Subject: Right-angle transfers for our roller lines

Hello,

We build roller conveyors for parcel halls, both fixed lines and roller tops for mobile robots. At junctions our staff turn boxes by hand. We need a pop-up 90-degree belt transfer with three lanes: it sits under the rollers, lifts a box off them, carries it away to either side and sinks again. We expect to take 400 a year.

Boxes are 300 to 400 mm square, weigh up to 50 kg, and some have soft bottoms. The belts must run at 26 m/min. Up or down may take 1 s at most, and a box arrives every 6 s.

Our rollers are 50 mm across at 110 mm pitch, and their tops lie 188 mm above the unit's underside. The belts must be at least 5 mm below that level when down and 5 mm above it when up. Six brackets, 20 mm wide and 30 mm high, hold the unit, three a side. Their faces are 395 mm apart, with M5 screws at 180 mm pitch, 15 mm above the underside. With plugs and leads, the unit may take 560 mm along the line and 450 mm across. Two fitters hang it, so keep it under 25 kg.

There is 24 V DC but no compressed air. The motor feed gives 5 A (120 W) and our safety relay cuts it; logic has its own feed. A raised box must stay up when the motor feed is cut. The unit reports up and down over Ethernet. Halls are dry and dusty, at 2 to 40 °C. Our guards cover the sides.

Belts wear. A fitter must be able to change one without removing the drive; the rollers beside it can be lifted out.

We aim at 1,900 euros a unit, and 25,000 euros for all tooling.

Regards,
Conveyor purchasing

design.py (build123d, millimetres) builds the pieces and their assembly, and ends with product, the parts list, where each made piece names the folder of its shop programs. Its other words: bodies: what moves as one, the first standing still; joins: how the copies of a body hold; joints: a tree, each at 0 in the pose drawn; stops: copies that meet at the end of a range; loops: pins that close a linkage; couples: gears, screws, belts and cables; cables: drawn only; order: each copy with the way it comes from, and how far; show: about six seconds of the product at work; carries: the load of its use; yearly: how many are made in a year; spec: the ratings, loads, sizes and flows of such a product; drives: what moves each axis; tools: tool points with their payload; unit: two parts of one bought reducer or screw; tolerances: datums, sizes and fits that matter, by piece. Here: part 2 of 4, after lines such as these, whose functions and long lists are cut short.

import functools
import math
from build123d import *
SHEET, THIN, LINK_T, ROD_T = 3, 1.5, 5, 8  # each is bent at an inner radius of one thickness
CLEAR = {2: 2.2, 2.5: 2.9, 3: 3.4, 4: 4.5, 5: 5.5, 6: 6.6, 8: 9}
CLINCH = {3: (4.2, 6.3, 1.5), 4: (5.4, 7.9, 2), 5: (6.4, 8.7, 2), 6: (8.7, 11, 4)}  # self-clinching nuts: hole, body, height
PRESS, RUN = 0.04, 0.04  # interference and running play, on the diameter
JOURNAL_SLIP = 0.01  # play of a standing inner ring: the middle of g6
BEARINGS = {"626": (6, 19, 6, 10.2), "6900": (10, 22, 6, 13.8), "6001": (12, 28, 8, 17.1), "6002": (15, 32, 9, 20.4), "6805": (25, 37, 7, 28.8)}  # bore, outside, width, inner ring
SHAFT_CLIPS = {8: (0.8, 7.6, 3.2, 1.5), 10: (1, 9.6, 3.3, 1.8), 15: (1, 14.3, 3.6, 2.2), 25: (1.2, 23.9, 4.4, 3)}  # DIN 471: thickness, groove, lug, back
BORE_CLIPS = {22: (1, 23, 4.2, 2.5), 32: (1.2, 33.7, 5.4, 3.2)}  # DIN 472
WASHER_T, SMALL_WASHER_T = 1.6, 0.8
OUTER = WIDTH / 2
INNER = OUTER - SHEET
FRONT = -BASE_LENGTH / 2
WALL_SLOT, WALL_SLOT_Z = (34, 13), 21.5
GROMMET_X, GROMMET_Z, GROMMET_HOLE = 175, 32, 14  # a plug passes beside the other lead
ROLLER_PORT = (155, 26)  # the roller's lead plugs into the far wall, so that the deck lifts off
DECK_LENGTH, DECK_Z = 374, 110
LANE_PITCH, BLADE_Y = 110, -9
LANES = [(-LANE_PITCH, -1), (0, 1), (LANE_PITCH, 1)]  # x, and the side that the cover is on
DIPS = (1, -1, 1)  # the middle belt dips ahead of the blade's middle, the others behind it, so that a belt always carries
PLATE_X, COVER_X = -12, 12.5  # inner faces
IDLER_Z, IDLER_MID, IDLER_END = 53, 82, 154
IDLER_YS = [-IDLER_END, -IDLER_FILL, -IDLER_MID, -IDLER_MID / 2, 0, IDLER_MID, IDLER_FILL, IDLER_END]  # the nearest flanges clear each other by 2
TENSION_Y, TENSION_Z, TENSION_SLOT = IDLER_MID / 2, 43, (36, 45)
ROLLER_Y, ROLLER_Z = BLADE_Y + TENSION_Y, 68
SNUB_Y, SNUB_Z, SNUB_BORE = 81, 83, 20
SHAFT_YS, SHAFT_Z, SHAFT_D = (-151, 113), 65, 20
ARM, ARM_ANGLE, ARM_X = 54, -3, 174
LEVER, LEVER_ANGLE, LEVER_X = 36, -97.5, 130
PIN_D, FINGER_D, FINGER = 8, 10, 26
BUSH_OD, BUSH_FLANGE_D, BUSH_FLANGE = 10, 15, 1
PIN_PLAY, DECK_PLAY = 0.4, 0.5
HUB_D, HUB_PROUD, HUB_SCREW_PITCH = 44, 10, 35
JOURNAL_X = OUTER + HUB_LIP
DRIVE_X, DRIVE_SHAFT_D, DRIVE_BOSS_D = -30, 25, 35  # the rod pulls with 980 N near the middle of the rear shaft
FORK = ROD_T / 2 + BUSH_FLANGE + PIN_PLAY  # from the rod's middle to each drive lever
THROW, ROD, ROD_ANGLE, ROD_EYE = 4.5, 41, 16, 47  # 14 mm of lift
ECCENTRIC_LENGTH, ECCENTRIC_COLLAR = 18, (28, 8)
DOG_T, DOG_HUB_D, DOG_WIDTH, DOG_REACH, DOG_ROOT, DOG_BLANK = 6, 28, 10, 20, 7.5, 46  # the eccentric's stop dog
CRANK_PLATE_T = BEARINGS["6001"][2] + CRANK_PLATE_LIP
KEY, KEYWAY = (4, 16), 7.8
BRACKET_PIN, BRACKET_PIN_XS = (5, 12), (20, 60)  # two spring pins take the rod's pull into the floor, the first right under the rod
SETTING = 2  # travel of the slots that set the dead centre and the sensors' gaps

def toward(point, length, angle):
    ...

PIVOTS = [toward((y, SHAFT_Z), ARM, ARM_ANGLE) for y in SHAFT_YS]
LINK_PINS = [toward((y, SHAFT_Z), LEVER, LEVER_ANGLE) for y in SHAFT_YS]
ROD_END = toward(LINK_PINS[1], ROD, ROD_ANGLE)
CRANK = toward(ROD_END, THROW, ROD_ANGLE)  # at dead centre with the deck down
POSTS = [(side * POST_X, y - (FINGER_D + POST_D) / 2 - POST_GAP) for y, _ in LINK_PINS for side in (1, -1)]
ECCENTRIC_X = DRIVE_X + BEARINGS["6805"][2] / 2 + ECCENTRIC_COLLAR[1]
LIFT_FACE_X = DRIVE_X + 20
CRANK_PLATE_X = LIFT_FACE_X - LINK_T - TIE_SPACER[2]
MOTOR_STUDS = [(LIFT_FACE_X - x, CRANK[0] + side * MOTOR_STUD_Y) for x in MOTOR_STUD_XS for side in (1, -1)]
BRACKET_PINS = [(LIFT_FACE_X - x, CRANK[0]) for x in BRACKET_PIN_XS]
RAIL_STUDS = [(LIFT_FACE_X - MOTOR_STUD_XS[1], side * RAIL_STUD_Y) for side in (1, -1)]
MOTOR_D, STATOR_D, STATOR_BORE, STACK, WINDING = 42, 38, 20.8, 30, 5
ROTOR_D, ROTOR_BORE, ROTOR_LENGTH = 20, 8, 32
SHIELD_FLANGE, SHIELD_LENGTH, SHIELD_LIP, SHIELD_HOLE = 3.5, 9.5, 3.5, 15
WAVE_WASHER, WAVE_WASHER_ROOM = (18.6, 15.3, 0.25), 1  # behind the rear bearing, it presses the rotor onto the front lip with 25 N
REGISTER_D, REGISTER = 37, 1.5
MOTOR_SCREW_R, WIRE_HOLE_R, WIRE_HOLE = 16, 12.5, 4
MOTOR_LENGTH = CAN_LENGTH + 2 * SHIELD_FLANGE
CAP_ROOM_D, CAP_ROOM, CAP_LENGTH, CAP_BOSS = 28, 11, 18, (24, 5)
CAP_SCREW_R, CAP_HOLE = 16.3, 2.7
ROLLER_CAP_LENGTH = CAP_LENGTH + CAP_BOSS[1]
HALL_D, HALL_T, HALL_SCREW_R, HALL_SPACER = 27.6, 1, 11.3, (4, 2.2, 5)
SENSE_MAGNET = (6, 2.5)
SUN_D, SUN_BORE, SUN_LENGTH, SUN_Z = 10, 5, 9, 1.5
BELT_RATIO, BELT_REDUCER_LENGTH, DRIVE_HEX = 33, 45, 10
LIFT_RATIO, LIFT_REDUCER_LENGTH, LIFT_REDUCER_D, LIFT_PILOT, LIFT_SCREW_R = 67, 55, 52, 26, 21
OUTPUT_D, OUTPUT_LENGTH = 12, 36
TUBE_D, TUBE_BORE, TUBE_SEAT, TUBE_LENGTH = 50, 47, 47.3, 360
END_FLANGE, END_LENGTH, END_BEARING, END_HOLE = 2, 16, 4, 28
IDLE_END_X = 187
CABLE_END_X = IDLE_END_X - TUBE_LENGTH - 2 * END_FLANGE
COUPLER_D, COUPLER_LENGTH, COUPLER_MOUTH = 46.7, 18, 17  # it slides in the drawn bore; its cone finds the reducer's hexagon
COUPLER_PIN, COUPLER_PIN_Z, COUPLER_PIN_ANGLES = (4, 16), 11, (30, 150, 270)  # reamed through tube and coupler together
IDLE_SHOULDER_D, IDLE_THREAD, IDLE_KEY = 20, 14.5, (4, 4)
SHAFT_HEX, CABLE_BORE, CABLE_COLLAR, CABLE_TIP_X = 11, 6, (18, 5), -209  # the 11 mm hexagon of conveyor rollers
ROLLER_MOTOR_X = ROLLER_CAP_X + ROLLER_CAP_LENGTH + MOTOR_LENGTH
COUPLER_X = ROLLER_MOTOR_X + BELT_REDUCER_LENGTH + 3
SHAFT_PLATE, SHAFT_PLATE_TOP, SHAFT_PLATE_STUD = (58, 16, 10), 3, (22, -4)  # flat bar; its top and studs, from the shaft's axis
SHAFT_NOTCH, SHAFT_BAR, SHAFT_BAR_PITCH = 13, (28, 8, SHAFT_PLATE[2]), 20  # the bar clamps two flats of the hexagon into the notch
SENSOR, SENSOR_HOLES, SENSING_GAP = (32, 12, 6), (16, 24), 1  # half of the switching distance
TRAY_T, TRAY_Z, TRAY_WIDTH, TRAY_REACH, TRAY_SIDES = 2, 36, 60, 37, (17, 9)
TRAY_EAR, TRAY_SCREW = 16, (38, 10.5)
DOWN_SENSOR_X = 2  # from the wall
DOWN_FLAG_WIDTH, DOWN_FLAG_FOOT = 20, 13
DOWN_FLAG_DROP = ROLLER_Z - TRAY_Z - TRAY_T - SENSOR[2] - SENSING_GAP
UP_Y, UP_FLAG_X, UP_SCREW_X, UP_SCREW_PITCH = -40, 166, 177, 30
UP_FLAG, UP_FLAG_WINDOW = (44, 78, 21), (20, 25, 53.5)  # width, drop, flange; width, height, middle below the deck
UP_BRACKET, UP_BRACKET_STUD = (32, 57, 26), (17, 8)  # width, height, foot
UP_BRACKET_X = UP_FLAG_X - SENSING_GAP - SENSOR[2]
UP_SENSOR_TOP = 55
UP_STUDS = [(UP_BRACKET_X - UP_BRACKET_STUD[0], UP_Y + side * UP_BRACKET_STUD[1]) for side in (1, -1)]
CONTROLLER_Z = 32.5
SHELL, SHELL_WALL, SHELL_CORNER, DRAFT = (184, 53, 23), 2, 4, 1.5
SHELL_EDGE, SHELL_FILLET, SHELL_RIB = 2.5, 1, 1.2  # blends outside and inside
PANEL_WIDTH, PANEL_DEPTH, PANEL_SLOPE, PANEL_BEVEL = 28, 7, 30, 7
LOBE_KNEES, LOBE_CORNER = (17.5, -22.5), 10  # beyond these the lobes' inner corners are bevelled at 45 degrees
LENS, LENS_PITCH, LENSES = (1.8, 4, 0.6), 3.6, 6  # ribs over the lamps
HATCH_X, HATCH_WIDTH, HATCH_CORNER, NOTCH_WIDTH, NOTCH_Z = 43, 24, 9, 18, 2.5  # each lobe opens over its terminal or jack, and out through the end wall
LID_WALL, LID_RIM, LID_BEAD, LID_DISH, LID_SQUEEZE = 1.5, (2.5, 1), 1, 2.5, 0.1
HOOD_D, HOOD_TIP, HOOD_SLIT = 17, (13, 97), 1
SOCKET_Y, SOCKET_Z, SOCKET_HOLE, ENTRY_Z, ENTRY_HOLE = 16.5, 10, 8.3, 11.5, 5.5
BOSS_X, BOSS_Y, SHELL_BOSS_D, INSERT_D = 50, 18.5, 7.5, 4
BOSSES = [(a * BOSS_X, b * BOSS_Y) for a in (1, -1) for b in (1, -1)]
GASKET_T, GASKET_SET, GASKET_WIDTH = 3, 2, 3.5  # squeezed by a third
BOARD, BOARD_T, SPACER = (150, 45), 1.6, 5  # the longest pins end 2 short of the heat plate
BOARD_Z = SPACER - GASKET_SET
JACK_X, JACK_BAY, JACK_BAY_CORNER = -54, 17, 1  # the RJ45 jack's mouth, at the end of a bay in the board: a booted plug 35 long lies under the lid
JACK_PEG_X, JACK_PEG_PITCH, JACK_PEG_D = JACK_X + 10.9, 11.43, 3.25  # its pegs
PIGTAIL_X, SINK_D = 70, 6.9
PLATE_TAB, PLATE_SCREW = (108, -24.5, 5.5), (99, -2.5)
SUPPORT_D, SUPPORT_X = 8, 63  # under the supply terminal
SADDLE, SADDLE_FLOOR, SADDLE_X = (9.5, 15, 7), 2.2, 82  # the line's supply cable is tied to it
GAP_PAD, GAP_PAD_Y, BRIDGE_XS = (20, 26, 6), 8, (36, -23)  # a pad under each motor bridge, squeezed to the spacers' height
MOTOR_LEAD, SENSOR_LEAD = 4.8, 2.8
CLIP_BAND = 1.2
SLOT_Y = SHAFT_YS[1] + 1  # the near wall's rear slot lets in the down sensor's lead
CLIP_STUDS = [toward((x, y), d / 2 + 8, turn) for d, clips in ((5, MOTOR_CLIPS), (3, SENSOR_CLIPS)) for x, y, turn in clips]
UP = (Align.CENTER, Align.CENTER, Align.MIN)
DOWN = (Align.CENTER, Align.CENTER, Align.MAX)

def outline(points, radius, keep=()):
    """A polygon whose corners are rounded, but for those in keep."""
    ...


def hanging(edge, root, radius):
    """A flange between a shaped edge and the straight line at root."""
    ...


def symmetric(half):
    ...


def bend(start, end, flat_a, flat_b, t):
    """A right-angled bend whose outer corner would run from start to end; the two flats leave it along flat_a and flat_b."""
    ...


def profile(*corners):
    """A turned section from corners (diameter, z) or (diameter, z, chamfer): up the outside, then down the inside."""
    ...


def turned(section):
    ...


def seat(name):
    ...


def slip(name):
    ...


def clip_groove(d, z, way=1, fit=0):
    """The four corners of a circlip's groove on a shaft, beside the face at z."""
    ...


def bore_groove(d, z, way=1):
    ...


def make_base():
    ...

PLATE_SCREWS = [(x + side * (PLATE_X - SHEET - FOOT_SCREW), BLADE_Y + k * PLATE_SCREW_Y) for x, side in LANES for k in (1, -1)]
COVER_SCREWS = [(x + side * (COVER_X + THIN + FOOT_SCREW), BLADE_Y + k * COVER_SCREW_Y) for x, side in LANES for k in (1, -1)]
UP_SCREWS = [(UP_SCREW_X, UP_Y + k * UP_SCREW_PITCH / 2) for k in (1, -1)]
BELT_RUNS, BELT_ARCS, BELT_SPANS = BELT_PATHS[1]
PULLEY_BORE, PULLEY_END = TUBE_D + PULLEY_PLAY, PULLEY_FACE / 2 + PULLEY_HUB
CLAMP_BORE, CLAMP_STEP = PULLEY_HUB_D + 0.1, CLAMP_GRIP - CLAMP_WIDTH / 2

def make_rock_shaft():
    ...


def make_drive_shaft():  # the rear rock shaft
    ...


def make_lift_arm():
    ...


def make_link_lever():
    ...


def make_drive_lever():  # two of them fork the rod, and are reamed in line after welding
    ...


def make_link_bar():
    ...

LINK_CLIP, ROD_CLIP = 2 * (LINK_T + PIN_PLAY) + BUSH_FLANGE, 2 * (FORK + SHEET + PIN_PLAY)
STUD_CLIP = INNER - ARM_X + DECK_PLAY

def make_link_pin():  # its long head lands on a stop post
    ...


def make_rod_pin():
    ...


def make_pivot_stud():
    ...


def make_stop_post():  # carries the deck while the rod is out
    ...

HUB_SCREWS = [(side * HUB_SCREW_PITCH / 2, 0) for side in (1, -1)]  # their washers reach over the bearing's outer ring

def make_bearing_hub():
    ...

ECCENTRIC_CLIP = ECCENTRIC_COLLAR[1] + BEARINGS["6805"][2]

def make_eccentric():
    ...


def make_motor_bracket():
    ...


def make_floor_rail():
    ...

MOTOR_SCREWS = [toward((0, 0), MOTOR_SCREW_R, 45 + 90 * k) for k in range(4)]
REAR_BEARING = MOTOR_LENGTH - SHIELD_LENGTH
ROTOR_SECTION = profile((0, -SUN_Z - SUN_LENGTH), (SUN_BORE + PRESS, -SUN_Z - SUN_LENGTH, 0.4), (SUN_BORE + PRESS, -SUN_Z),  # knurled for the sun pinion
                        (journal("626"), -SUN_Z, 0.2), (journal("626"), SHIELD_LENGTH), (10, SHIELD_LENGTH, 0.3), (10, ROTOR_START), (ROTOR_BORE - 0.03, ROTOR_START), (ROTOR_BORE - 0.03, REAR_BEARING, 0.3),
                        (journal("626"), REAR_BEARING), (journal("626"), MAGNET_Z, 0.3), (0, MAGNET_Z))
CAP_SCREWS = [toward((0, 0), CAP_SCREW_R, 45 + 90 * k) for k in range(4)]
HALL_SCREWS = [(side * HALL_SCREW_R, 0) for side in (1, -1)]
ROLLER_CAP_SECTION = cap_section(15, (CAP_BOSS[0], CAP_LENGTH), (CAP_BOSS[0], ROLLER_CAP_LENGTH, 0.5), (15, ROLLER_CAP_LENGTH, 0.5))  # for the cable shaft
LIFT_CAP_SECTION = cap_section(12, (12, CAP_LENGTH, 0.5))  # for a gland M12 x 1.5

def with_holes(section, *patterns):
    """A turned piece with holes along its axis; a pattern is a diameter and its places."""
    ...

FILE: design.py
def motor_cap(section):  # screwed on from outside, after the leads are soldered
    return with_holes(section, (CAP_HOLE, CAP_SCREWS))


@functools.cache
def make_roller_motor_cap():
    return motor_cap(ROLLER_CAP_SECTION)


@functools.cache
def make_lift_motor_cap():
    return motor_cap(LIFT_CAP_SECTION)


@functools.cache
def make_rotor_shaft():
    return turned(ROTOR_SECTION)


@functools.cache
def make_hall_board():
    with BuildPart() as board:
        Cylinder(HALL_D / 2, HALL_T, align=UP)
        with Locations(*HALL_SCREWS):
            Cylinder(CLEAR[2] / 2, HALL_T, align=UP, mode=Mode.SUBTRACT)
    return board.part


@functools.cache
def make_hall_spacer():
    return ring(*HALL_SPACER)


def ring(outside, inside, length):
    with BuildPart() as part:
        Cylinder(outside / 2, length, align=UP)
        Cylinder(inside / 2, length, align=UP, mode=Mode.SUBTRACT)
    return part.part


@functools.cache
def make_stator():
    with BuildPart() as stack:
        add(ring(STATOR_D, STATOR_BORE, STACK))
        with PolarLocations(STATOR_BORE / 2, 6):
            Box(2.4, 1.5, STACK, align=UP, mode=Mode.SUBTRACT)  # slot mouths
    return stack.part


@functools.cache
def make_stator_windings():  # only the end turns are drawn
    with BuildPart() as windings:
        with Locations((0, 0, -WINDING), (0, 0, STACK)):
            add(ring(STATOR_D - 3, STATOR_BORE + 2.6, WINDING))
        ends = windings.edges().filter_by(GeomType.CIRCLE).group_by(Axis.Z)
        chamfer(ends[0] + ends[-1], 1.5)
        with Locations((0, 0, -WINDING), (0, 0, STACK + WINDING)):
            with PolarLocations((STATOR_D + STATOR_BORE) / 4, 6):
                Box(10, 0.8, 1.5 * WINDING, mode=Mode.SUBTRACT)  # between the coils
    return windings.part


@functools.cache
def make_rotor():
    return ring(ROTOR_D, ROTOR_BORE, ROTOR_LENGTH)


@functools.cache
def make_sense_magnet():  # bonded to the shaft's end in a centring sleeve, at any angle
    with BuildPart() as magnet:
        Cylinder(SENSE_MAGNET[0] / 2, SENSE_MAGNET[1], align=UP)
    return magnet.part


# The reducers stand on their rear face, with the output toward +z.
def reducer_housing(d, length):
    with BuildPart() as housing:
        add(turned(profile((26, 0.2 - REGISTER), (REGISTER_D - 0.05, 0.2 - REGISTER, 0.3), (REGISTER_D - 0.05, 0), (d, 0, 0.5), (d, length, 0.5), (OUTPUT_D + RUN, length), (OUTPUT_D + RUN, length - 12), (26, length - 12))))
        with Locations(*[(x, y, 0.2 - REGISTER) for x, y in MOTOR_SCREWS]):
            Cylinder(1.25, 6, align=UP, mode=Mode.SUBTRACT)
    return housing.part


def carrier(length, tip):
    return turned(profile((0, SUN_LENGTH + 2), (25.8, SUN_LENGTH + 2), (25.8, length - 12.1), (OUTPUT_D - 0.02, length - 12.1), (OUTPUT_D - 0.02, tip, 0.5), (0, tip)))


@functools.cache
def make_belt_reducer_housing():
    return reducer_housing(MOTOR_D, BELT_REDUCER_LENGTH)


@functools.cache
def make_belt_reducer_output():
    with BuildPart() as output:
        add(carrier(BELT_REDUCER_LENGTH, BELT_REDUCER_LENGTH + 2))
        with BuildSketch(Plane.XY.offset(BELT_REDUCER_LENGTH)):
            RegularPolygon((DRIVE_HEX - 0.06) / 2, 6, major_radius=False)
        extrude(amount=COUPLER_LENGTH + 2)
        chamfer(output.edges().group_by(Axis.Z)[-1], 0.6)
    return output.part


LIFT_SCREWS = [toward((0, 0), LIFT_SCREW_R, 45 + 90 * k) for k in range(4)]
OUTPUT_TIP = LIFT_REDUCER_LENGTH + OUTPUT_LENGTH
KEY_Z, KEY_SEAT = LIFT_REDUCER_LENGTH + LIFT_FACE_X - ECCENTRIC_X + 0.5 + KEY[1] / 2, OUTPUT_D / 2 - 2.5


@functools.cache
def make_lift_reducer_housing():
    with BuildPart() as housing:
        add(reducer_housing(LIFT_REDUCER_D, LIFT_REDUCER_LENGTH))
        with Locations((0, 0, LIFT_REDUCER_LENGTH)):
            add(ring(LIFT_PILOT, OUTPUT_D + RUN, 3))
        with Locations(*[(x, y, LIFT_REDUCER_LENGTH) for x, y in LIFT_SCREWS]):
            Cylinder(2.5, 9, align=DOWN, mode=Mode.SUBTRACT)
    return housing.part


@functools.cache
def make_lift_reducer_output():
    with BuildPart() as output:
        add(carrier(LIFT_REDUCER_LENGTH, OUTPUT_TIP))
        with BuildSketch(Plane.YZ.offset(KEY_SEAT)):
            with Locations((0, KEY_Z)):
                SlotOverall(KEY[1], KEY[0], rotation=90)
        extrude(amount=KEY[0], mode=Mode.SUBTRACT)
    return output.part


@functools.cache
def make_sun_pinion():
    return ring(SUN_D, SUN_BORE, SUN_LENGTH)


@functools.cache
def make_key():
    with BuildPart() as key:
        with BuildSketch():
            SlotOverall(KEY[1], KEY[0])
        extrude(amount=KEY[0])
        chamfer(key.edges().group_by(Axis.Z)[0] + key.edges().group_by(Axis.Z)[-1], 0.2)
    return key.part


# ================================================================ motor roller
SEAT_DEPTH = END_LENGTH - END_FLANGE + 1
TUBE_SECTION = profile((TUBE_SEAT, 0, 0.3), (TUBE_D, 0, 0.3), (TUBE_D, TUBE_LENGTH, 0.3), (TUBE_SEAT, TUBE_LENGTH, 0.3), (TUBE_SEAT, TUBE_LENGTH - SEAT_DEPTH), (TUBE_BORE, TUBE_LENGTH - SEAT_DEPTH - 0.5),
                       (TUBE_BORE, SEAT_DEPTH + 0.5), (TUBE_SEAT, SEAT_DEPTH))
END_SEAT, END_SPIGOT = END_BEARING + BEARINGS["6002"][2], TUBE_SEAT + 0.05
END_SECTION = profile((seat("6002"), 0, 0.5), (TUBE_D - 0.4, 0, 0.4), (TUBE_D - 0.4, END_FLANGE), (END_SPIGOT, END_FLANGE), (END_SPIGOT, END_LENGTH, 0.8), (END_HOLE, END_LENGTH, 0.3), (END_HOLE, END_SEAT),
                      (seat("6002"), END_SEAT), *bore_groove(32, END_BEARING, -1))
COUPLER_SECTION = profile((COUPLER_MOUTH, 0), (COUPLER_D, 0, 1), (COUPLER_D, COUPLER_LENGTH, 1), (DRIVE_HEX - 1, COUPLER_LENGTH), (DRIVE_HEX - 1, (COUPLER_MOUTH - DRIVE_HEX + 1) / 2))
COUPLER_PIN_DEPTH = COUPLER_PIN[1] + 0.7  # from the tube's skin
TUBE_PIN_Z = COUPLER_X + COUPLER_PIN_Z - CABLE_END_X - END_FLANGE
IDLE_SHOULDER = INNER - IDLE_END_X + END_BEARING
IDLE_CLIP = IDLE_SHOULDER + BEARINGS["6002"][2]
IDLE_DRILL = IDLE_KEY[1] + 2 - IDLE_THREAD
IDLE_SECTION = profile((0, IDLE_DRILL + 0.3 * IDLE_KEY[0]), (IDLE_KEY[0], IDLE_DRILL), (IDLE_KEY[0], -IDLE_THREAD),
                       (8, -IDLE_THREAD, 0.8), (8, 0), (IDLE_SHOULDER_D, 0, 0.4), (IDLE_SHOULDER_D, IDLE_SHOULDER, 0.3), (slip("6002"), IDLE_SHOULDER),
                       *clip_groove(15, IDLE_CLIP, fit=-JOURNAL_SLIP), (slip("6002"), IDLE_CLIP + 3, 0.5), (0, IDLE_CLIP + 3))
CABLE_JOURNAL = CABLE_END_X + END_BEARING - CABLE_TIP_X
CABLE_SHOULDER = CABLE_JOURNAL + BEARINGS["6002"][2]
CABLE_SEAT = CABLE_SHOULDER + CABLE_COLLAR[1]
CABLE_LENGTH, CABLE_FLATS = CABLE_SEAT + ROLLER_CAP_LENGTH - CAP_ROOM - 0.5, CABLE_JOURNAL - 4
CABLE_SECTION = profile((CABLE_BORE, 0, 0.5), (13, 0, 1), (13, CABLE_FLATS), (slip("6002"), CABLE_FLATS, 0.5), *clip_groove(15, CABLE_JOURNAL, -1, -JOURNAL_SLIP), (slip("6002"), CABLE_SHOULDER),
                        (CABLE_COLLAR[0], CABLE_SHOULDER), (CABLE_COLLAR[0], CABLE_SEAT), (15 + PRESS, CABLE_SEAT), (15 + PRESS, CABLE_LENGTH, 0.6), (CABLE_BORE, CABLE_LENGTH, 0.5))  # knurled for the motor's cap


def coupler_pins(z):
    """Where the pins enter the tube's skin, with z outward."""
    return [Rot(0, 0, a) * Pos(TUBE_D / 2, 0, z) * Rot(0, 90, 0) for a in COUPLER_PIN_ANGLES]


@functools.cache
def make_roller_tube():
    with BuildPart() as tube:
        add(turned(TUBE_SECTION))
        with Locations(*coupler_pins(TUBE_PIN_Z)):
            Cylinder(COUPLER_PIN[0] / 2, COUPLER_PIN_DEPTH, align=DOWN, mode=Mode.SUBTRACT)
    return tube.part


@functools.cache
def make_roller_end():
    return turned(END_SECTION)


@functools.cache
def make_coupler():
    with BuildPart() as coupler:
        add(turned(COUPLER_SECTION))
        with BuildSketch():
            RegularPolygon(DRIVE_HEX / 2, 6, major_radius=False)
        extrude(amount=COUPLER_LENGTH, mode=Mode.SUBTRACT)
        r = COUPLER_PIN[0] / 2
        with Locations(*coupler_pins(COUPLER_PIN_Z)):
            Cylinder(r, COUPLER_PIN_DEPTH, align=DOWN, mode=Mode.SUBTRACT)
            with Locations((0, 0, -COUPLER_PIN_DEPTH)):
                Cone(0.1, r, 0.57 * r, align=DOWN, mode=Mode.SUBTRACT)  # the drill's point
    return coupler.part


@functools.cache
def make_idle_shaft():
    with BuildPart() as shaft:
        add(turned(IDLE_SECTION))
        add(hexagon(IDLE_KEY[0], -IDLE_THREAD, IDLE_KEY[1] - IDLE_THREAD), mode=Mode.SUBTRACT)  # holds the shaft against its nut
    return shaft.part


@functools.cache
def make_cable_shaft():
    with BuildPart() as shaft:
        add(turned(CABLE_SECTION))
        with BuildSketch():
            Circle(7)
            RegularPolygon(SHAFT_HEX / 2, 6, major_radius=False, mode=Mode.SUBTRACT)
        extrude(amount=CABLE_FLATS, mode=Mode.SUBTRACT)
    return shaft.part


SHAFT_BAR_SCREWS = [(side * SHAFT_BAR_PITCH / 2, SHAFT_PLATE[2] / 2) for side in (1, -1)]  # along the bar, and out from the skirt


@functools.cache
def make_shaft_plate():  # open at the top, so that it goes on and off beside the lead
    (length, height, t), (x, y) = SHAFT_PLATE, SHAFT_PLATE_STUD
    with BuildPart() as plate:
        with BuildSketch():
            with Locations((0, SHAFT_PLATE_TOP)):
                Rectangle(length, height, align=(Align.CENTER, Align.MAX))
            with Locations((0, -SHAFT_HEX / 2)):
                Rectangle(SHAFT_NOTCH, height, align=(Align.CENTER, Align.MIN), mode=Mode.SUBTRACT)
            with Locations((x, y), (-x, y)):
                Circle(CLEAR[5] / 2, mode=Mode.SUBTRACT)
        extrude(amount=t)
        with BuildSketch(Plane.XZ):
            with Locations(*SHAFT_BAR_SCREWS):
                Circle(2)  # M4
        extrude(amount=height, both=True, mode=Mode.SUBTRACT)
    return plate.part


@functools.cache
def make_shaft_clamp_bar():  # its screws, M4 8.8 at 2 N m, keep the hexagon free of play up to 11 N m either way
    length, height, t = SHAFT_BAR
    with BuildPart() as bar:
        with BuildSketch(Plane.XZ):
            Rectangle(length, t, align=(Align.CENTER, Align.MIN))
            with Locations(*SHAFT_BAR_SCREWS):
                Circle(CLEAR[4] / 2, mode=Mode.SUBTRACT)
        extrude(amount=-height)
    return bar.part


# ================================================================ sensors and their brackets
@functools.cache
def make_sensor_tray():
    half, start = TRAY_WIDTH / 2, 2 * TRAY_T
    high, low = TRAY_SIDES
    with BuildPart() as tray:
        with BuildSketch():
            with Locations((start, 0)):
                Rectangle(TRAY_REACH - start, TRAY_WIDTH - 4 * TRAY_T, align=(Align.MIN, Align.CENTER))
            with Locations(*[(DOWN_SENSOR_X + x, 0) for x in SENSOR_HOLES]):
                Circle(CLINCH[3][0] / 2, mode=Mode.SUBTRACT)
        extrude(amount=TRAY_T)
        for side in (1, -1):
            add(bend((start, side * half, 0), (TRAY_REACH, side * half, 0), (0, -side, 0), (0, 0, 1), TRAY_T))
            with BuildSketch(Plane.XZ.offset(-side * half)):
                Polygon((start, start), (TRAY_REACH, start), (TRAY_REACH, low + 1), (start + 5, high), (start, high), align=None)
            extrude(amount=side * TRAY_T)
            add(bend((0, side * (half - TRAY_T), start + 1), (0, side * (half - TRAY_T), high), (1, 0, 0), (0, side, 0), TRAY_T))
            with BuildSketch(Plane.YZ):  # ear
                ends = [(side * (half + TRAY_T), z) for z in (high, start + 1)]
                add(outline([(side * (half + TRAY_EAR), z) for z in (start + 1, high)] + ends, 2, ends))
                with Locations((side * TRAY_SCREW[0], TRAY_SCREW[1])):
                    Circle(CLEAR[5] / 2, mode=Mode.SUBTRACT)
            extrude(amount=TRAY_T)
    return tray.part


@functools.cache
def make_down_flag():
    half = DOWN_FLAG_WIDTH / 2
    with BuildPart() as flag:
        with BuildSketch(Plane.YZ):
            add(hanging([(-half, 10), (half, 10)], 2 * THIN - DOWN_FLAG_DROP, 8))
            SlotCenterToCenter(SETTING, 8.4, rotation=90, mode=Mode.SUBTRACT)
        extrude(amount=THIN)
        add(bend((0, -half, -DOWN_FLAG_DROP), (0, half, -DOWN_FLAG_DROP), (1, 0, 0), (0, 0, 1), THIN))
        with BuildSketch(Plane.XY.offset(-DOWN_FLAG_DROP)):
            ends = [(2 * THIN, half), (2 * THIN, -half)]
            add(outline([(DOWN_FLAG_FOOT, -half), (DOWN_FLAG_FOOT, half), *ends], 2, ends))
        extrude(amount=THIN)
    return flag.part


@functools.cache
def make_up_flag():  # the bar under its window comes before the sensor 3 mm below the top of the stroke
    half, drop, flange = UP_FLAG[0] / 2, *UP_FLAG[1:]
    with BuildPart() as flag:
        with BuildSketch(Plane.YZ):
            add(hanging([(-half, -drop), (half, -drop)], -2 * THIN, 4))
            with Locations((0, -UP_FLAG_WINDOW[2])):
                RectangleRounded(*UP_FLAG_WINDOW[:2], 3, mode=Mode.SUBTRACT)
        extrude(amount=THIN)
        add(bend((0, -half, 0), (0, half, 0), (1, 0, 0), (0, 0, -1), THIN))
        with BuildSketch():
            ends = [(2 * THIN, half), (2 * THIN, -half)]
            add(outline([(flange, -half), (flange, half), *ends], 3, ends))
            with Locations(*[(x - UP_FLAG_X, y - UP_Y) for x, y in UP_SCREWS]):
                Circle(CLINCH[6][0] / 2, mode=Mode.SUBTRACT)
        extrude(amount=-THIN)
    return flag.part


@functools.cache
def make_sensor_bracket():
    half, height, foot = UP_BRACKET[0] / 2, *UP_BRACKET[1:]
    with BuildPart() as bracket:
        with BuildSketch(Plane.YZ):
            add(hanging([(-half, height), (half, height)], 2 * SHEET, 5))
            with Locations(*[(0, UP_SENSOR_TOP - z) for z in SENSOR_HOLES]):
                Circle(1.5, mode=Mode.SUBTRACT)  # M3
        extrude(amount=-SHEET)
        add(bend((0, -half, 0), (0, half, 0), (-1, 0, 0), (0, 0, 1), SHEET))
        with BuildSketch():
            ends = [(-2 * SHEET, half), (-2 * SHEET, -half)]
            add(outline([(-foot, -half), (-foot, half), *ends], 4, ends))
            with Locations(*[(-UP_BRACKET_STUD[0], side * UP_BRACKET_STUD[1]) for side in (1, -1)]):
                SlotCenterToCenter(SETTING, CLEAR[6], mode=Mode.SUBTRACT)
        extrude(amount=SHEET)
    return bracket.part


@functools.cache
def make_sensor():  # senses above its first 12 mm
    with BuildPart() as sensor:
        Box(*SENSOR, align=(Align.MIN, Align.CENTER, Align.MIN))
        fillet(sensor.edges().filter_by(Axis.Z), 1.5)
        with Locations(*[(x, 0, SENSOR[2]) for x in SENSOR_HOLES]):
            CounterBoreHole(1.6, 3, 3)
    return sensor.part


# ================================================================ controller
def frustum(length, width, corner, z0, z1, slope, centre=(0, 0)):
    """A block with round corners whose sides lean in by slope from z0 to z1."""
    inset = abs(z1 - z0) * math.tan(math.radians(slope))
    with BuildPart() as block:
        for z, less in ((z0, 0), (z1, inset)):
            with BuildSketch(Plane.XY.offset(z)):
                with Locations(centre):
                    RectangleRounded(length - 2 * less, width - 2 * less, corner - less)
        loft(ruled=True)
    return block.part


def panel_outline(more):
    """The lamp panel between the two lobes, grown by more."""
    x, back = PANEL_WIDTH / 2 + more, more * math.tan(math.radians(22.5))
    high, low, end = LOBE_KNEES[0] - back, LOBE_KNEES[1] + back, SHELL[1] / 2 + PANEL_BEVEL
    corners = symmetric([(x + end + low, -end), (x, low), (x, high), (x + end - high, end)])
    return outline(corners, LOBE_CORNER - more, [c for c in corners if abs(c[1]) == end])


def shell_body(wall):
    """The shell's outside, or with wall its room."""
    length, width, height = SHELL
    lean, top = math.tan(math.radians(PANEL_SLOPE)), height + 1
    floor, knee = height - PANEL_DEPTH - wall, width / 2 - PANEL_BEVEL - wall * math.tan(math.radians(22.5))
    with BuildPart() as body:
        with BuildSketch():
            RectangleRounded(length - 2 * wall, width - 2 * wall, SHELL_CORNER - wall)
        extrude(amount=height - wall, taper=DRAFT)
        with BuildPart(mode=Mode.SUBTRACT):  # the sunken panel; its upper edge is bevelled, so that the lamps show from above
            for z in (floor - PANEL_BEVEL - 1, top):
                with BuildSketch(Plane.XY.offset(z)):
                    add(panel_outline((z - floor) * lean + wall * math.tan(math.radians(45 - PANEL_SLOPE / 2))))
            loft(ruled=True)
            with BuildSketch(Plane.YZ):
                Polygon((-width, floor), (knee, floor), (width, floor + knee - width), (width, top), (-width, top), align=None)
            extrude(amount=length, both=True, mode=Mode.INTERSECT)
        fillet(body.edges().filter_by_position(Axis.Z, 1, top), SHELL_FILLET if wall else SHELL_EDGE)
        if not wall:
            (y0, z0), (y1, z1) = [(knee + u, floor - u) for u in (1.5, 1.5 + LENS[1])]
            with BuildSketch(*[Plane.YZ.offset((k - (LENSES - 1) / 2) * LENS_PITCH) for k in range(LENSES)]):
                Polygon((y0, z0 - 1), (y1, z1 - 1), (y1, z1 + LENS[2]), (y0, z0 + LENS[2]), align=None)
            extrude(amount=LENS[0] / 2, both=True)
    return body.part


ROOF = SHELL[2] - SHELL_WALL
LID_FLOOR = SHELL[2] - LID_DISH - LID_WALL  # its underside
LID_END = (SHELL[0] / 2 - SHELL_WALL - 1, SHELL[0] / 2 - 0.2)


def hatch(side, more, z0, z1, end):
    """A slab with the outline of a lobe's opening, grown by more, that runs out to end."""
    with BuildPart() as slab:
        with BuildSketch(Plane.XY.offset(z0)):
            ends = [(side * end, k * (HATCH_WIDTH / 2 + more)) for k in (1, -1)]
            add(outline([(side * (HATCH_X - more), y) for _, y in ends[::-1]] + ends, HATCH_CORNER + more, ends))
        extrude(amount=z1 - z0)
    return slab.part


def notch(more, top):
    """The opening in an end wall, grown by more."""
    with BuildSketch() as sketch:
        with Locations((0, top)):
            Rectangle(NOTCH_WIDTH + 2 * more, top - NOTCH_Z + more, align=(Align.CENTER, Align.MAX))
        fillet(sketch.vertices().group_by(Axis.Y)[0], 4 + more)
    return sketch.sketch


def end_holes(side):
    """What the side cores leave in an end wall: two socket holes, and a notch that passes a network plug."""
    opening = notch(0, SHELL[2] + 1)
    with BuildPart() as holes:
        with BuildSketch(Plane.YZ.offset(side * (SHELL[0] / 2 - SHELL_WALL - 2))):
            with Locations((SOCKET_Y, SOCKET_Z), (-SOCKET_Y, SOCKET_Z)):
                Circle(SOCKET_HOLE / 2)
            add(opening)
            with Locations((0, LID_FLOOR)):
                Rectangle(HATCH_WIDTH, SHELL[2] + 1 - LID_FLOOR, align=(Align.CENTER, Align.MIN))
        extrude(amount=side * 10)
    return holes.part


def roof_opening(side):
    return hatch(side, 0, ROOF, SHELL[2] + 1, SHELL[0] / 2)


def lid_dish():
    return hatch(1, -LID_WALL, SHELL[2] - LID_DISH, SHELL[2] + LID_RIM[1], LID_END[1])


def hood(wall):
    """The outside of a lid's cable hood, or with wall its room, cable hole and slit."""
    (inner, outer), (tip_d, tip) = LID_END, HOOD_TIP
    with BuildPart() as body:
        with Locations(Plane.YZ * Pos(0, ENTRY_Z)):
            add(turned(profile((0, inner), (HOOD_D - 2 * wall, inner), (HOOD_D - 2 * wall, outer), (tip_d - 2 * wall, tip - wall, 0.5), (0, tip - wall))))
        if wall:
            with BuildSketch(Plane.YZ.offset(inner)):
                with Locations((0, ENTRY_Z)):
                    Circle(ENTRY_HOLE / 2)
                    Rectangle(HOOD_SLIT, ENTRY_Z - NOTCH_Z + LID_SQUEEZE, align=(Align.CENTER, Align.MAX))
            extrude(amount=tip - inner)
    return body.part


@functools.cache
def make_wiring_lid():  # soft: its bead snaps under the roof, and its slit hood spreads over a cable that is already plugged in
    inner, outer = LID_END
    tongue = notch(LID_SQUEEZE, LID_FLOOR)
    with BuildPart() as lid:
        add(hatch(1, LID_RIM[0], SHELL[2], SHELL[2] + LID_RIM[1], outer))
        fillet(lid.edges().group_by(Axis.Z)[-1].filter_by(lambda edge: edge.center().X < outer - 1), 0.7 * LID_RIM[1])
        add(hatch(1, LID_SQUEEZE, LID_FLOOR, SHELL[2], outer))
        add(hatch(1, LID_BEAD, LID_FLOOR, ROOF, inner - 0.6))
        with BuildSketch(Plane.YZ.offset(inner)):
            add(tongue)
        extrude(amount=outer - inner)
        add(hood(0))
        add([hood(LID_WALL), lid_dish()], mode=Mode.SUBTRACT)
    return lid.part


@functools.cache
def make_controller_shell():
    foot, roof = BOARD_Z + BOARD_T, ROOF
    with BuildPart() as shell:
        add(shell_body(0))
        add(shell_body(SHELL_WALL), mode=Mode.SUBTRACT)
        with Locations(*[(x, y, foot) for x, y in BOSSES]):
            Cone(SHELL_BOSS_D / 2 - 0.2, SHELL_BOSS_D / 2, roof - foot + 0.5, align=UP)
        fillet(shell.edges(Select.NEW), SHELL_FILLET / 2)
        for x, y in BOSSES:  # a rib ties each boss to the wall
            add(frustum(SHELL_RIB, SHELL[1] / 2 - BOSS_Y - SHELL_WALL - 1.6, 0.3, roof + 0.5, foot + 1, 0.5, (x, math.copysign(SHELL[1] / 2 - SHELL_WALL - 1.2, y))))
        with Locations(*[(x, y, foot) for x, y in BOSSES]):
            Cylinder(INSERT_D / 2, 4.5, align=UP, mode=Mode.SUBTRACT)
            Cone(INSERT_D / 2, INSERT_D / 2 - 0.2, roof - foot, align=UP, mode=Mode.SUBTRACT)
        for side in (1, -1):
            add([end_holes(side), roof_opening(side)], mode=Mode.SUBTRACT)
    return shell.part


@functools.cache
def make_heat_plate():
    x, y = SHELL[0] / 2 + 0.5, SHELL[1] / 2 + 0.5
    tab, low, high = PLATE_TAB
    with BuildPart() as plate:
        with BuildSketch():
            add(outline(symmetric([(x, -y), (x, low + 4), (tab, low + 4), (tab, high), (x, high), (x, y)]), 3))
            with Locations(*[(side * PLATE_SCREW[0], PLATE_SCREW[1]) for side in (1, -1)]):
                Circle(CLEAR[4] / 2, mode=Mode.SUBTRACT)
            with Locations((SADDLE_X, 0)):
                Circle(1.5, mode=Mode.SUBTRACT)  # M3
        extrude(amount=SHEET)
        with Locations(Plane.XY.rotated((180, 0, 0))):
            with Locations(*BOSSES):
                CounterSinkHole(CLEAR[3] / 2, SINK_D / 2, counter_sink_angle=90)
    return plate.part


@functools.cache
def make_shell_gasket():
    with BuildPart() as gasket:
        with BuildSketch():
            RectangleRounded(SHELL[0] + 1, SHELL[1] + 1, SHELL_CORNER + 0.5)
            RectangleRounded(SHELL[0] + 1 - 2 * GASKET_WIDTH, SHELL[1] + 1 - 2 * GASKET_WIDTH, 1.5, mode=Mode.SUBTRACT)
        extrude(amount=GASKET_T)
    return gasket.part


@functools.cache
def make_controller_board():
    with BuildPart() as board:
        with BuildSketch():
            Rectangle(*BOARD)
            with Locations((JACK_X, 0)):
                RectangleRounded(BOARD[0], JACK_BAY, JACK_BAY_CORNER, align=(Align.MAX, Align.CENTER), mode=Mode.SUBTRACT)
            with Locations(*BOSSES):
                Circle(1.6, mode=Mode.SUBTRACT)
            with Locations((JACK_PEG_X, JACK_PEG_PITCH / 2), (JACK_PEG_X, -JACK_PEG_PITCH / 2)):
                Circle(JACK_PEG_D / 2, mode=Mode.SUBTRACT)
        extrude(amount=BOARD_T)
    return board.part

@functools.cache
def make_gap_pad():
    with BuildPart() as pad:
        Box(*GAP_PAD, align=UP)
    return pad.part


@functools.cache
def make_board_support():
    return turned(profile((0, 0), (SUPPORT_D, 0), (SUPPORT_D, SPACER, 0.5), (0, SPACER)))


@functools.cache
def make_tie_saddle():
    length, width, height = SADDLE
    with BuildPart() as saddle:
        Box(*SADDLE, align=UP)
        fillet(saddle.edges().filter_by(Axis.Z), 2)
        with Locations((0, 0, SADDLE_FLOOR)):
            Box(length, 7, height, align=UP, mode=Mode.SUBTRACT)
            with Locations((0, 0, 1.7)):
                Box(5, width, 1.6, align=UP, mode=Mode.SUBTRACT)  # for the tie
        Cylinder(CLEAR[3] / 2, height, align=UP, mode=Mode.SUBTRACT)
    return saddle.part


SOCKET_FLANGE, SOCKET_TAIL, PLUG_THREAD, PLUG_RING, PLUG_LENGTH = 6, 10, 4.5, 5, 31


@functools.cache
def make_socket():  # M8 x 1, four pins, IEC 61076-2-104; its contacts and O-ring are not drawn
    with BuildPart() as socket:
        add(turned(profile((0, -SOCKET_TAIL), (8, -SOCKET_TAIL, 0.3), (8, 0), (10.5, 0), (10.5, SOCKET_FLANGE, 0.3), (8, SOCKET_FLANGE), (8, 1), (0, 1))))
        with PolarLocations(1.75, 4, 45):
            with Locations((0, 0, -SOCKET_TAIL)):
                Cylinder(0.7, 2, align=DOWN)  # solder cups
    return socket.part


@functools.cache
def make_socket_nut():
    return nut(8, 10, 2)


@functools.cache
def make_plug_ring():
    with BuildPart() as ring_:
        add(turned(profile((5, -PLUG_THREAD), (8, -PLUG_THREAD, 0.5), (8, 0), (10, 0, 0.5), (10, PLUG_RING, 0.5), (5, PLUG_RING))))
        with Locations((0, 0, PLUG_RING / 2)):
            with PolarLocations(5, 20):
                Box(0.7, 0.6, PLUG_RING - 1.5, mode=Mode.SUBTRACT)  # knurl
    return ring_.part


@functools.cache
def make_plug_body():
    ribs = [(d, z + dz) for z in (21, 24, 27) for d, dz in ((8, 0), (6.4, 0), (6.4, 1.2), (8, 1.2))]
    return turned(profile((0, -PLUG_THREAD), (4.95, -PLUG_THREAD), (4.95, PLUG_RING), (9.6, PLUG_RING, 0.6), (9.6, 18), (8, 20), *ribs, (7, PLUG_LENGTH), (0, PLUG_LENGTH)))


# ================================================================ standard parts
def hexagon(across_flats, z0, z1):
    with BuildPart() as prism:
        with BuildSketch(Plane.XY.offset(z0)):
            RegularPolygon(across_flats / 2, 6, major_radius=False)
        extrude(amount=z1 - z0)
    return prism.part


def screw(section, key, top, depth):
    with BuildPart() as part:
        add(turned(section))
        add(hexagon(key, top - depth, top), mode=Mode.SUBTRACT)
    return part.part


@functools.cache
def cap_screw(m, length):  # ISO 4762
    head, key = {2: (3.8, 1.5), 2.5: (4.5, 2), 3: (5.5, 2.5), 4: (7, 3), 5: (8.5, 4), 6: (10, 5)}[m]
    return screw(profile((0, -length), (m, -length, 0.1 * m), (m, 0), (head, 0), (head, m, 0.1 * m), (0, m)), key, m, 0.55 * m)


@functools.cache
def button_screw(m, length):  # ISO 7380
    head, key, top = 1.9 * m if m < 6 else 10.5, {3: 2, 4: 2.5, 5: 3, 6: 4}[m], 0.55 * m
    return screw(profile((0, -length), (m, -length, 0.1 * m), (m, 0), (head, 0), (head, 0.15 * top), (0.9 * head, 0.42 * top), (0.72 * head, 0.76 * top), (0.47 * head, top), (0, top)), key, top, 0.6 * top)


@functools.cache
def countersunk_screw(m, length):  # ISO 10642
    return screw(profile((0, -length), (m, -length, 0.1 * m), (m, -0.62 * m), (2.24 * m, 0), (0, 0)), 2, 0, 0.44 * m)


@functools.cache
def set_screw(m, length):  # ISO 4026
    return screw(profile((0, -length), (m, -length, 0.12 * m), (m, 0), (0, 0)), m / 2, 0, 0.4 * length)


@functools.cache
def nut(m, across_flats, height):
    with BuildPart() as part:
        add(hexagon(across_flats, 0, height))
        add(turned(profile((m, 0), (1.2 * across_flats, 0, 0.1 * across_flats * min(1, height / 4)), (1.2 * across_flats, height, 0.1 * across_flats * min(1, height / 4)), (m, height))), mode=Mode.INTERSECT)
    return part.part


@functools.cache
def lock_nut(m):  # ISO 10511
    across_flats, height, top = {4: (7, 3.2, 5), 5: (8, 4.7, 6.2), 6: (10, 5.2, 7)}[m]
    with BuildPart() as part:
        add(nut(m, across_flats, height))
        add(turned(profile((m, height), (0.94 * across_flats, height), (0.94 * across_flats, top, 0.07 * across_flats), (m, top))))
    return part.part


@functools.cache
def washer(m):  # ISO 7089
    return ring(*{4: (9, 4.3, SMALL_WASHER_T), 6: (12, 6.4, WASHER_T), 8: (16, 8.4, WASHER_T)}[m])


@functools.cache
def make_spring_washer():  # DIN 127 B, M6, pressed flat
    with BuildPart() as part:
        add(ring(11.8, 6.4, WASHER_T))
        with Locations(Location((5.9, 0, WASHER_T / 2), (30, 0, 0))):
            Box(5.9, 0.4, 4 * WASHER_T, mode=Mode.SUBTRACT)
    return part.part


@functools.cache
def make_wave_washer():  # three waves, 1.9 high when free
    outside, inside, t = WAVE_WASHER
    wave = (WAVE_WASHER_ROOM - t) / 2
    rims = [Edge.make_spline([(*toward((0, 0), d / 2, a), wave + wave * math.cos(math.radians(3 * a))) for a in range(0, 360, 10)], periodic=True) for d in (inside, outside)]
    with BuildPart() as part:
        extrude(Face.make_surface_from_curves(*rims), amount=t, dir=(0, 0, 1))
    return part.part


@functools.cache
def clinch_nut(m):
    hole, body, height = CLINCH[m]
    return turned(profile((m, -0.9), (hole, -0.9), (hole, 0), (body, 0), (body, height), (m, height)))


@functools.cache
def clinch_stud(m, length):
    return turned(profile((0, 0), (m, 0), (m, length, 0.1 * m), (0, length)))


@functools.cache
def spring_pin(d, length):  # ISO 8752
    with BuildPart() as part:
        add(turned(profile((0.6 * d, -length), (d, -length, 0.5), (d, 0, 0.5), (0.6 * d, 0))))
        Box(0.12 * d, d, length, align=(Align.CENTER, Align.MAX, Align.MAX), mode=Mode.SUBTRACT)
    return part.part


@functools.cache
def make_insert():
    return turned(profile((3, -4), (INSERT_D, -4), (INSERT_D, 0), (3, 0)))


def ball_track(d, width, depth):
    """The corners of the groove in which the balls run, and by which they guide an outer ring that slides in its seat."""
    return [(d, width / 2 - 2 * depth), (d - 2 * depth, width / 2 - depth), (d - 2 * depth, width / 2 + depth), (d, width / 2 + 2 * depth)] if depth else []


@functools.cache
def inner_ring(name, track=0):  # all bearings are sealed, 2RS; balls and seals are one with the outer ring
    bore, _, width, middle = BEARINGS[name]
    return turned(profile((bore, 0, 0.3), (middle, 0), *ball_track(middle, width, track), (middle, width), (bore, width, 0.3)))


@functools.cache
def outer_ring(name, track=0):
    _, outside, width, middle = BEARINGS[name]
    race = outside - (outside - middle) * 0.45
    return turned(profile((middle + 0.1, 0.3), (race, 0.3), (race, 0), (outside, 0, 0.3), (outside, width, 0.3), (race, width), (race, width - 0.3), (middle + 0.1, width - 0.3),
                          *ball_track(middle + 0.1, width, track)[::-1]))


@functools.cache
def shaft_clip(d):
    t, groove, lug, back = SHAFT_CLIPS[d]
    with BuildPart() as clip:
        with BuildSketch():
            with Locations((0, 0.2 * back)):
                Circle(groove / 2 + 0.8 * back)
            Rectangle(4.6 * back, groove, align=(Align.CENTER, Align.MAX))
            Circle(groove / 2 + lug, mode=Mode.INTERSECT)
            Circle(groove / 2, mode=Mode.SUBTRACT)
            Rectangle(1.3 * back, 2 * groove, align=(Align.CENTER, Align.MAX), mode=Mode.SUBTRACT)
            with Locations(*[toward((0, 0), groove / 2 + 0.55 * lug, -90 + side * math.degrees(math.asin(1.45 * back / (groove / 2 + 0.55 * lug)))) for side in (1, -1)]):
                Circle(0.35 * back, mode=Mode.SUBTRACT)  # for the pliers
        extrude(amount=t)
    return clip.part


@functools.cache
def bore_clip(d):
    t, groove, lug, back = BORE_CLIPS[d]
    with BuildPart() as clip:
        with BuildSketch():
            Circle(groove / 2)
            with Locations((0, -0.2 * back)):
                Circle(groove / 2 - 0.8 * back, mode=Mode.SUBTRACT)
            eyes = [toward((0, 0), (groove - lug) / 2, -90 + side * 28) for side in (1, -1)]
            with Locations(*eyes):
                Circle(lug / 2 - 0.1)
                Circle(0.35 * back, mode=Mode.SUBTRACT)  # for the pliers
            Rectangle(2 * back, groove, align=(Align.CENTER, Align.MAX), mode=Mode.SUBTRACT)
        extrude(amount=t)
    return clip.part


@functools.cache
def bush(length):
    return turned(profile((PIN_D, BUSH_FLANGE - length), (BUSH_OD + PRESS, BUSH_FLANGE - length, 0.5), (BUSH_OD + PRESS, 0), (BUSH_FLANGE_D, 0), (BUSH_FLANGE_D, BUSH_FLANGE), (PIN_D, BUSH_FLANGE, 0.3)))


@functools.cache
def make_snap_bushing():  # slit, so that it goes on behind the plugs
    bore, flange = GROMMET_HOLE - 2.6, GROMMET_HOLE + 2
    with BuildPart() as bushing:
        add(turned(profile((bore, -SHEET - 3), (GROMMET_HOLE - 0.6, -SHEET - 3), (GROMMET_HOLE + 0.8, -SHEET), (GROMMET_HOLE, -SHEET), (GROMMET_HOLE, 0), (flange, 0), (flange, 1.2, 0.4), (bore, 1.2, 0.5))))
        Box(GROMMET_HOLE, 1.5, 20, align=(Align.MIN, Align.CENTER, Align.CENTER), mode=Mode.SUBTRACT)
    return bushing.part


@functools.cache
def make_slot_grommet():
    length, width = WALL_SLOT
    with BuildPart() as part:
        for z, height, more in ((0, 1.2, 3), (-SHEET, SHEET, 0), (-SHEET - 1.2, 1.2, 3)):
            with BuildSketch(Plane.XY.offset(z)):
                SlotOverall(length + more, width + more)
                SlotOverall(length - 2.4, width - 2.4, mode=Mode.SUBTRACT)
            extrude(amount=height)
    return part.part


@functools.cache
def make_lead_sleeve():  # grips the roller's lead in its hollow shaft
    return turned(profile((MOTOR_LEAD, -3, 0.5), (10, -3, 1), (10, 0), (CABLE_BORE + 0.3, 0), (CABLE_BORE + 0.3, 10, 0.3), (MOTOR_LEAD, 10)))


@functools.cache
def make_lead_bush():  # keeps the winding leads off the shield
    return turned(profile((2.8, -SHIELD_LENGTH + REGISTER), (WIRE_HOLE + PRESS, -SHIELD_LENGTH + REGISTER, 0.3), (WIRE_HOLE + PRESS, 0), (5.4, 0), (5.4, 0.8), (2.8, 0.8, 0.3)))


@functools.cache
def make_gland():
    with BuildPart() as gland:
        add(turned(profile((0, -8), (12, -8), (12, 5.5), (16.7, 5.5), (16.7, 17), (12, 22), (0, 22))))
        add(hexagon(15, 0, 3.5))
        Cylinder(2.5, 60, mode=Mode.SUBTRACT)
    return gland.part


@functools.cache
def p_clip(d):
    r, b = (d + CLIP_BAND) / 2, 1 + CLIP_BAND / 2
    loop, leg, end = r + CLIP_BAND / 2, 1.5 * CLIP_BAND + 0.02, d / 2 + 13
    fall = math.degrees(math.asin((loop - leg - b) / (r + b)))
    knee = (r + b) * math.cos(math.radians(fall))
    with BuildPart() as band:
        with BuildLine(Plane.XZ) as path:
            Line((end, CLIP_BAND / 2), (0, CLIP_BAND / 2))
            CenterArc((0, loop), r, -90, -270 - fall)
            CenterArc((knee, leg + b), b, 180 - fall, 90 + fall)
            Line((knee, leg), (end, leg))
        with BuildSketch(Plane(origin=(end, 0, CLIP_BAND / 2), x_dir=(0, 1, 0), z_dir=(-1, 0, 0))):
            Rectangle(10, CLIP_BAND)
        sweep(path=path.line)
        with Locations((d / 2 + 8, 0)):
            Cylinder(2.2, 10, mode=Mode.SUBTRACT)
        fillet(band.edges().filter_by(Axis.Z).group_by(Axis.X)[-1], 4)
    return band.part


# ================================================================ places
def across(x, y, z, way=1, turn=0):
    """The piece's z along +x or -x and its x along +y; turn is counted from +y toward +z."""
    return Plane((x, y, z), x_dir=(0, way, 0), z_dir=(way, 0, 0)).location * Rot(0, 0, turn if way > 0 else 180 - turn)


def level(x, y, z, way=1):
    return Plane((x, y, z), x_dir=(0, way, 0), z_dir=(way, 0, 0)).location


def up(z):
    return Pos(0, 0, z)


FLIP = Rot(0, 180, 0)
SIDES = (1, -1)
WHEEL_SPOTS = [(x, side, BLADE_Y + y, DECK_Z + z) for (x, side), dip in zip(LANES, DIPS) for y, z in [*[(dip * y, IDLER_Z) for y in IDLER_YS], (dip * TENSION_Y, TENSION_Z)]]
IDLERS = [level(x, y, z, side) for x, side, y, z in WHEEL_SPOTS]
AXLES = IDLERS + [level(side * (INNER + PLATE_X), SNUB_Y, SNUB_Z, -side) for side in SIDES]
FOOT_SCREWS = [Pos(x, y, DECK_Z + SHEET) for x, y in PLATE_SCREWS] + [Pos(x, y, DECK_Z + THIN) for x, y in COVER_SCREWS]
PULLEYS = [across(x, ROLLER_Y, ROLLER_Z, -side, BELT_RUNS[0][2]) for x, side in LANES]
CLAMPS = [place * up(PULLEY_END - CLAMP_STEP) for place in PULLEYS]
ROLLER_TUBE = level(CABLE_END_X + END_FLANGE, ROLLER_Y, ROLLER_Z)
CORNERS = [(k, side) for k in (0, 1) for side in SIDES]  # front right, front left, rear right, rear left
HUBS = [level(side * OUTER, SHAFT_YS[k], SHAFT_Z, side) for k, side in CORNERS]
HUB_BOLTS = [place * Pos(x, y) for place in HUBS for x, y in HUB_SCREWS]
HUB_BEARINGS = [level(side * JOURNAL_X, SHAFT_YS[k], SHAFT_Z, side) for k, side in CORNERS]
STUDS = [level(side * INNER, *PIVOTS[k], -side) for k, side in CORNERS]
PINS = [level(side * (LEVER_X + LINK_T), *LINK_PINS[k], -side) for k, side in CORNERS]
LINK_X = LEVER_X - PIN_PLAY - BUSH_FLANGE
ROD_PIN = level(DRIVE_X + FORK + SHEET, *LINK_PINS[1], -1)
ECCENTRIC = across(ECCENTRIC_X, *ROD_END, -1, ROD_ANGLE + 180)
LIFT_REDUCER = level(LIFT_FACE_X + LIFT_REDUCER_LENGTH, *CRANK, -1)
LIFT_OUTPUT = across(LIFT_FACE_X + LIFT_REDUCER_LENGTH, *CRANK, -1, ROD_ANGLE + 180)
BELT_REDUCER = level(ROLLER_MOTOR_X, ROLLER_Y, ROLLER_Z)
MOTORS = [LIFT_REDUCER * FLIP, BELT_REDUCER * FLIP]  # lift, belts
REAR_SHIELDS = [motor * up(MOTOR_LENGTH) * FLIP for motor in MOTORS]
CRANK_FACE, CRANK_PLATE = level(LIFT_FACE_X, *CRANK), level(CRANK_PLATE_X - CRANK_PLATE_T, *CRANK)
MOTOR_BEARINGS = [motor * up(z) for motor in MOTORS for z in (SHIELD_LIP, REAR_BEARING)]
ROLLER_ENDS = [level(IDLE_END_X, ROLLER_Y, ROLLER_Z, -1), level(CABLE_END_X, ROLLER_Y, ROLLER_Z)]
IDLE_SHAFT, CABLE_SHAFT = level(INNER, ROLLER_Y, ROLLER_Z, -1), level(CABLE_TIP_X, ROLLER_Y, ROLLER_Z)
SHAFT_CLAMP = level(-OUTER, ROLLER_Y, ROLLER_Z, -1)
SENSORS = [Pos(OUTER + DOWN_SENSOR_X, ROLLER_Y, TRAY_Z + TRAY_T), Pos(UP_BRACKET_X, UP_Y, SHEET + UP_SENSOR_TOP) * Rot(0, 90, 0)]  # down, up
TRAY_SCREWS = [level(OUTER + TRAY_T, ROLLER_Y + side * TRAY_SCREW[0], TRAY_Z + TRAY_SCREW[1]) for side in SIDES]
CONTROLLER = Plane((0, FRONT - SHEET - GASKET_SET, CONTROLLER_Z), x_dir=(1, 0, 0), z_dir=(0, -1, 0)).location
CONTROLLER_SCREWS = [CONTROLLER * Pos(side * PLATE_SCREW[0], PLATE_SCREW[1], -GASKET_SET) for side in SIDES]


def on_end_wall(side, y, z):
    return CONTROLLER * Pos(side * (SHELL[0] / 2 - z * math.tan(math.radians(DRAFT))), y, z) * Rot(0, side * (90 - DRAFT), 0)


PORTS = [(side, y) for side in SIDES for y in (SOCKET_Y, -SOCKET_Y)]  # lift motor, down sensor, belt motor, up sensor
SOCKETS = [on_end_wall(side, y, SOCKET_Z) for side, y in PORTS] + [level(-OUTER, *ROLLER_PORT, -1)]
PLUGS = [place * up(SOCKET_FLANGE) for place in SOCKETS]

if __name__ == "__main__":
    assembly = Compound(children=[
        Location() * make_base(),  # Base-1
        *[Pos(x, y) * clinch_stud(6, 15) for x, y in POSTS + RAIL_STUDS + UP_STUDS],  # Clinch stud
        *[Pos(x, y) * clinch_stud(6, 25) for x, y in MOTOR_STUDS],  # Motor stud
        *[Pos(x, y) * clinch_stud(4, 12) for x, y in CLIP_STUDS],  # Clip stud
        *[place * up(-TRAY_T - SHEET) * FLIP * clinch_nut(5) for place in TRAY_SCREWS],  # Tray clinch nut
        *[place * up(-2 * SHEET) * FLIP * clinch_nut(4) for place in CONTROLLER_SCREWS],  # Controller clinch nut
        up(SHEET) * make_floor_rail(),  # Floor rail-1
        level(OUTER, SLOT_Y, WALL_SLOT_Z) * make_slot_grommet(),  # Slot grommet-1
        *[Pos(x, y, SHEET) * make_stop_post() for x, y in POSTS],  # Stop post
        *[level(side * GROMMET_X, FRONT, GROMMET_Z) * Rot(0, -90, 0) * make_snap_bushing() for side in SIDES],  # Grommet
        *[place * make_bearing_hub() for place in HUBS],  # Bearing hub
        *[place * outer_ring("6001") for place in HUB_BEARINGS],  # Hub bearing outer ring
        *[place * inner_ring("6001") for place in HUB_BEARINGS],  # Hub bearing inner ring
        *[place * up(HUB_PROUD) * washer(4) for place in HUB_BOLTS],  # Hub washer
        *[place * up(HUB_PROUD + SMALL_WASHER_T) * cap_screw(4, 20) for place in HUB_BOLTS],  # Hub screw
        *[place * up(-SHEET) * FLIP * lock_nut(4) for place in HUB_BOLTS],  # Hub nut
        level(0, SHAFT_YS[0], SHAFT_Z) * make_rock_shaft(),  # Rock shaft-1
        level(0, SHAFT_YS[1], SHAFT_Z) * make_drive_shaft(),  # Drive shaft-1
        *[across(side * ARM_X, SHAFT_YS[k], SHAFT_Z, side, ARM_ANGLE) * make_lift_arm() for k, side in CORNERS],  # Lift arm
        *[across(side * LEVER_X, SHAFT_YS[k], SHAFT_Z, side, LEVER_ANGLE) * make_link_lever() for k, side in CORNERS],  # Link lever
        *[across(DRIVE_X + side * FORK, SHAFT_YS[1], SHAFT_Z, side, LEVER_ANGLE) * make_drive_lever() for side in SIDES],  # Drive lever
        *[place * make_link_pin() for place in PINS],  # Link pin
        ROD_PIN * make_rod_pin(),  # Rod pin-1
        *[across(side * LINK_X, *LINK_PINS[0], -side) * make_link_bar() for side in SIDES],  # Link bar
        *[level(side * LINK_X, *LINK_PINS[k], side) * bush(5.5) for k, side in CORNERS],  # Link bush
        *[place * up(LINK_CLIP) * shaft_clip(PIN_D) for place in PINS],  # Link circlip
        *[level(side * (ARM_X + LINK_T), *PIVOTS[k], side) * bush(5.5) for k, side in CORNERS],  # Arm bush
        *[place * make_pivot_stud() for place in STUDS],  # Pivot stud
        *[place * up(STUD_CLIP) * shaft_clip(PIN_D) for place in STUDS],  # Pivot circlip
        *[place * up(-SHEET) * FLIP * washer(6) for place in STUDS],  # Pivot washer
        *[place * up(-SHEET - WASHER_T) * FLIP * cap_screw(6, 12) for place in STUDS],  # Pivot screw, thread lock
        Pos(LIFT_FACE_X, CRANK[0], 2 * SHEET) * make_motor_bracket(),  # Motor bracket-1
        *[Pos(x, y, 2 * SHEET + LINK_T) * washer(6) for x, y in MOTOR_STUDS],  # Bracket washer
        *[Pos(x, y, 2 * SHEET + LINK_T + WASHER_T) * lock_nut(6) for x, y in MOTOR_STUDS],  # Bracket nut
        *[Pos(x, y, 2 * SHEET) * lock_nut(6) for x, y in UP_STUDS + RAIL_STUDS],  # Bracket nut
        *[Pos(x, y) * Rot(180, 0, 90) * spring_pin(*BRACKET_PIN) for x, y in BRACKET_PINS],  # Bracket pin
        LIFT_REDUCER * make_lift_reducer_housing(),  # Lift reducer housing-1
        LIFT_OUTPUT * make_lift_reducer_output(),  # Lift reducer output-1
        LIFT_REDUCER * up(SUN_Z) * make_sun_pinion(),  # Lift reducer sun-1
        *[LIFT_REDUCER * Pos(x, y, LIFT_REDUCER_LENGTH + LINK_T) * button_screw(5, 12) for x, y in LIFT_SCREWS],  # Reducer screw, thread lock
        LIFT_OUTPUT * Pos(KEY_SEAT, 0, KEY_Z) * Rot(0, 90, 0) * make_key(),  # Parallel key-1
        ECCENTRIC * make_eccentric(),  # Eccentric-1
        ECCENTRIC * Pos(KEY_SEAT + KEY[0] - THROW + 6, 0, DOG_T / 2) * Rot(0, 90, 0) * set_screw(3, 6),  # Eccentric set screw, thread lock-1
        ECCENTRIC * up(ECCENTRIC_COLLAR[1]) * inner_ring("6805"),  # Rod bearing inner ring-1
        ECCENTRIC * up(ECCENTRIC_COLLAR[1]) * outer_ring("6805"),  # Rod bearing outer ring-1
        ECCENTRIC * up(ECCENTRIC_CLIP) * shaft_clip(25),  # Eccentric circlip-1
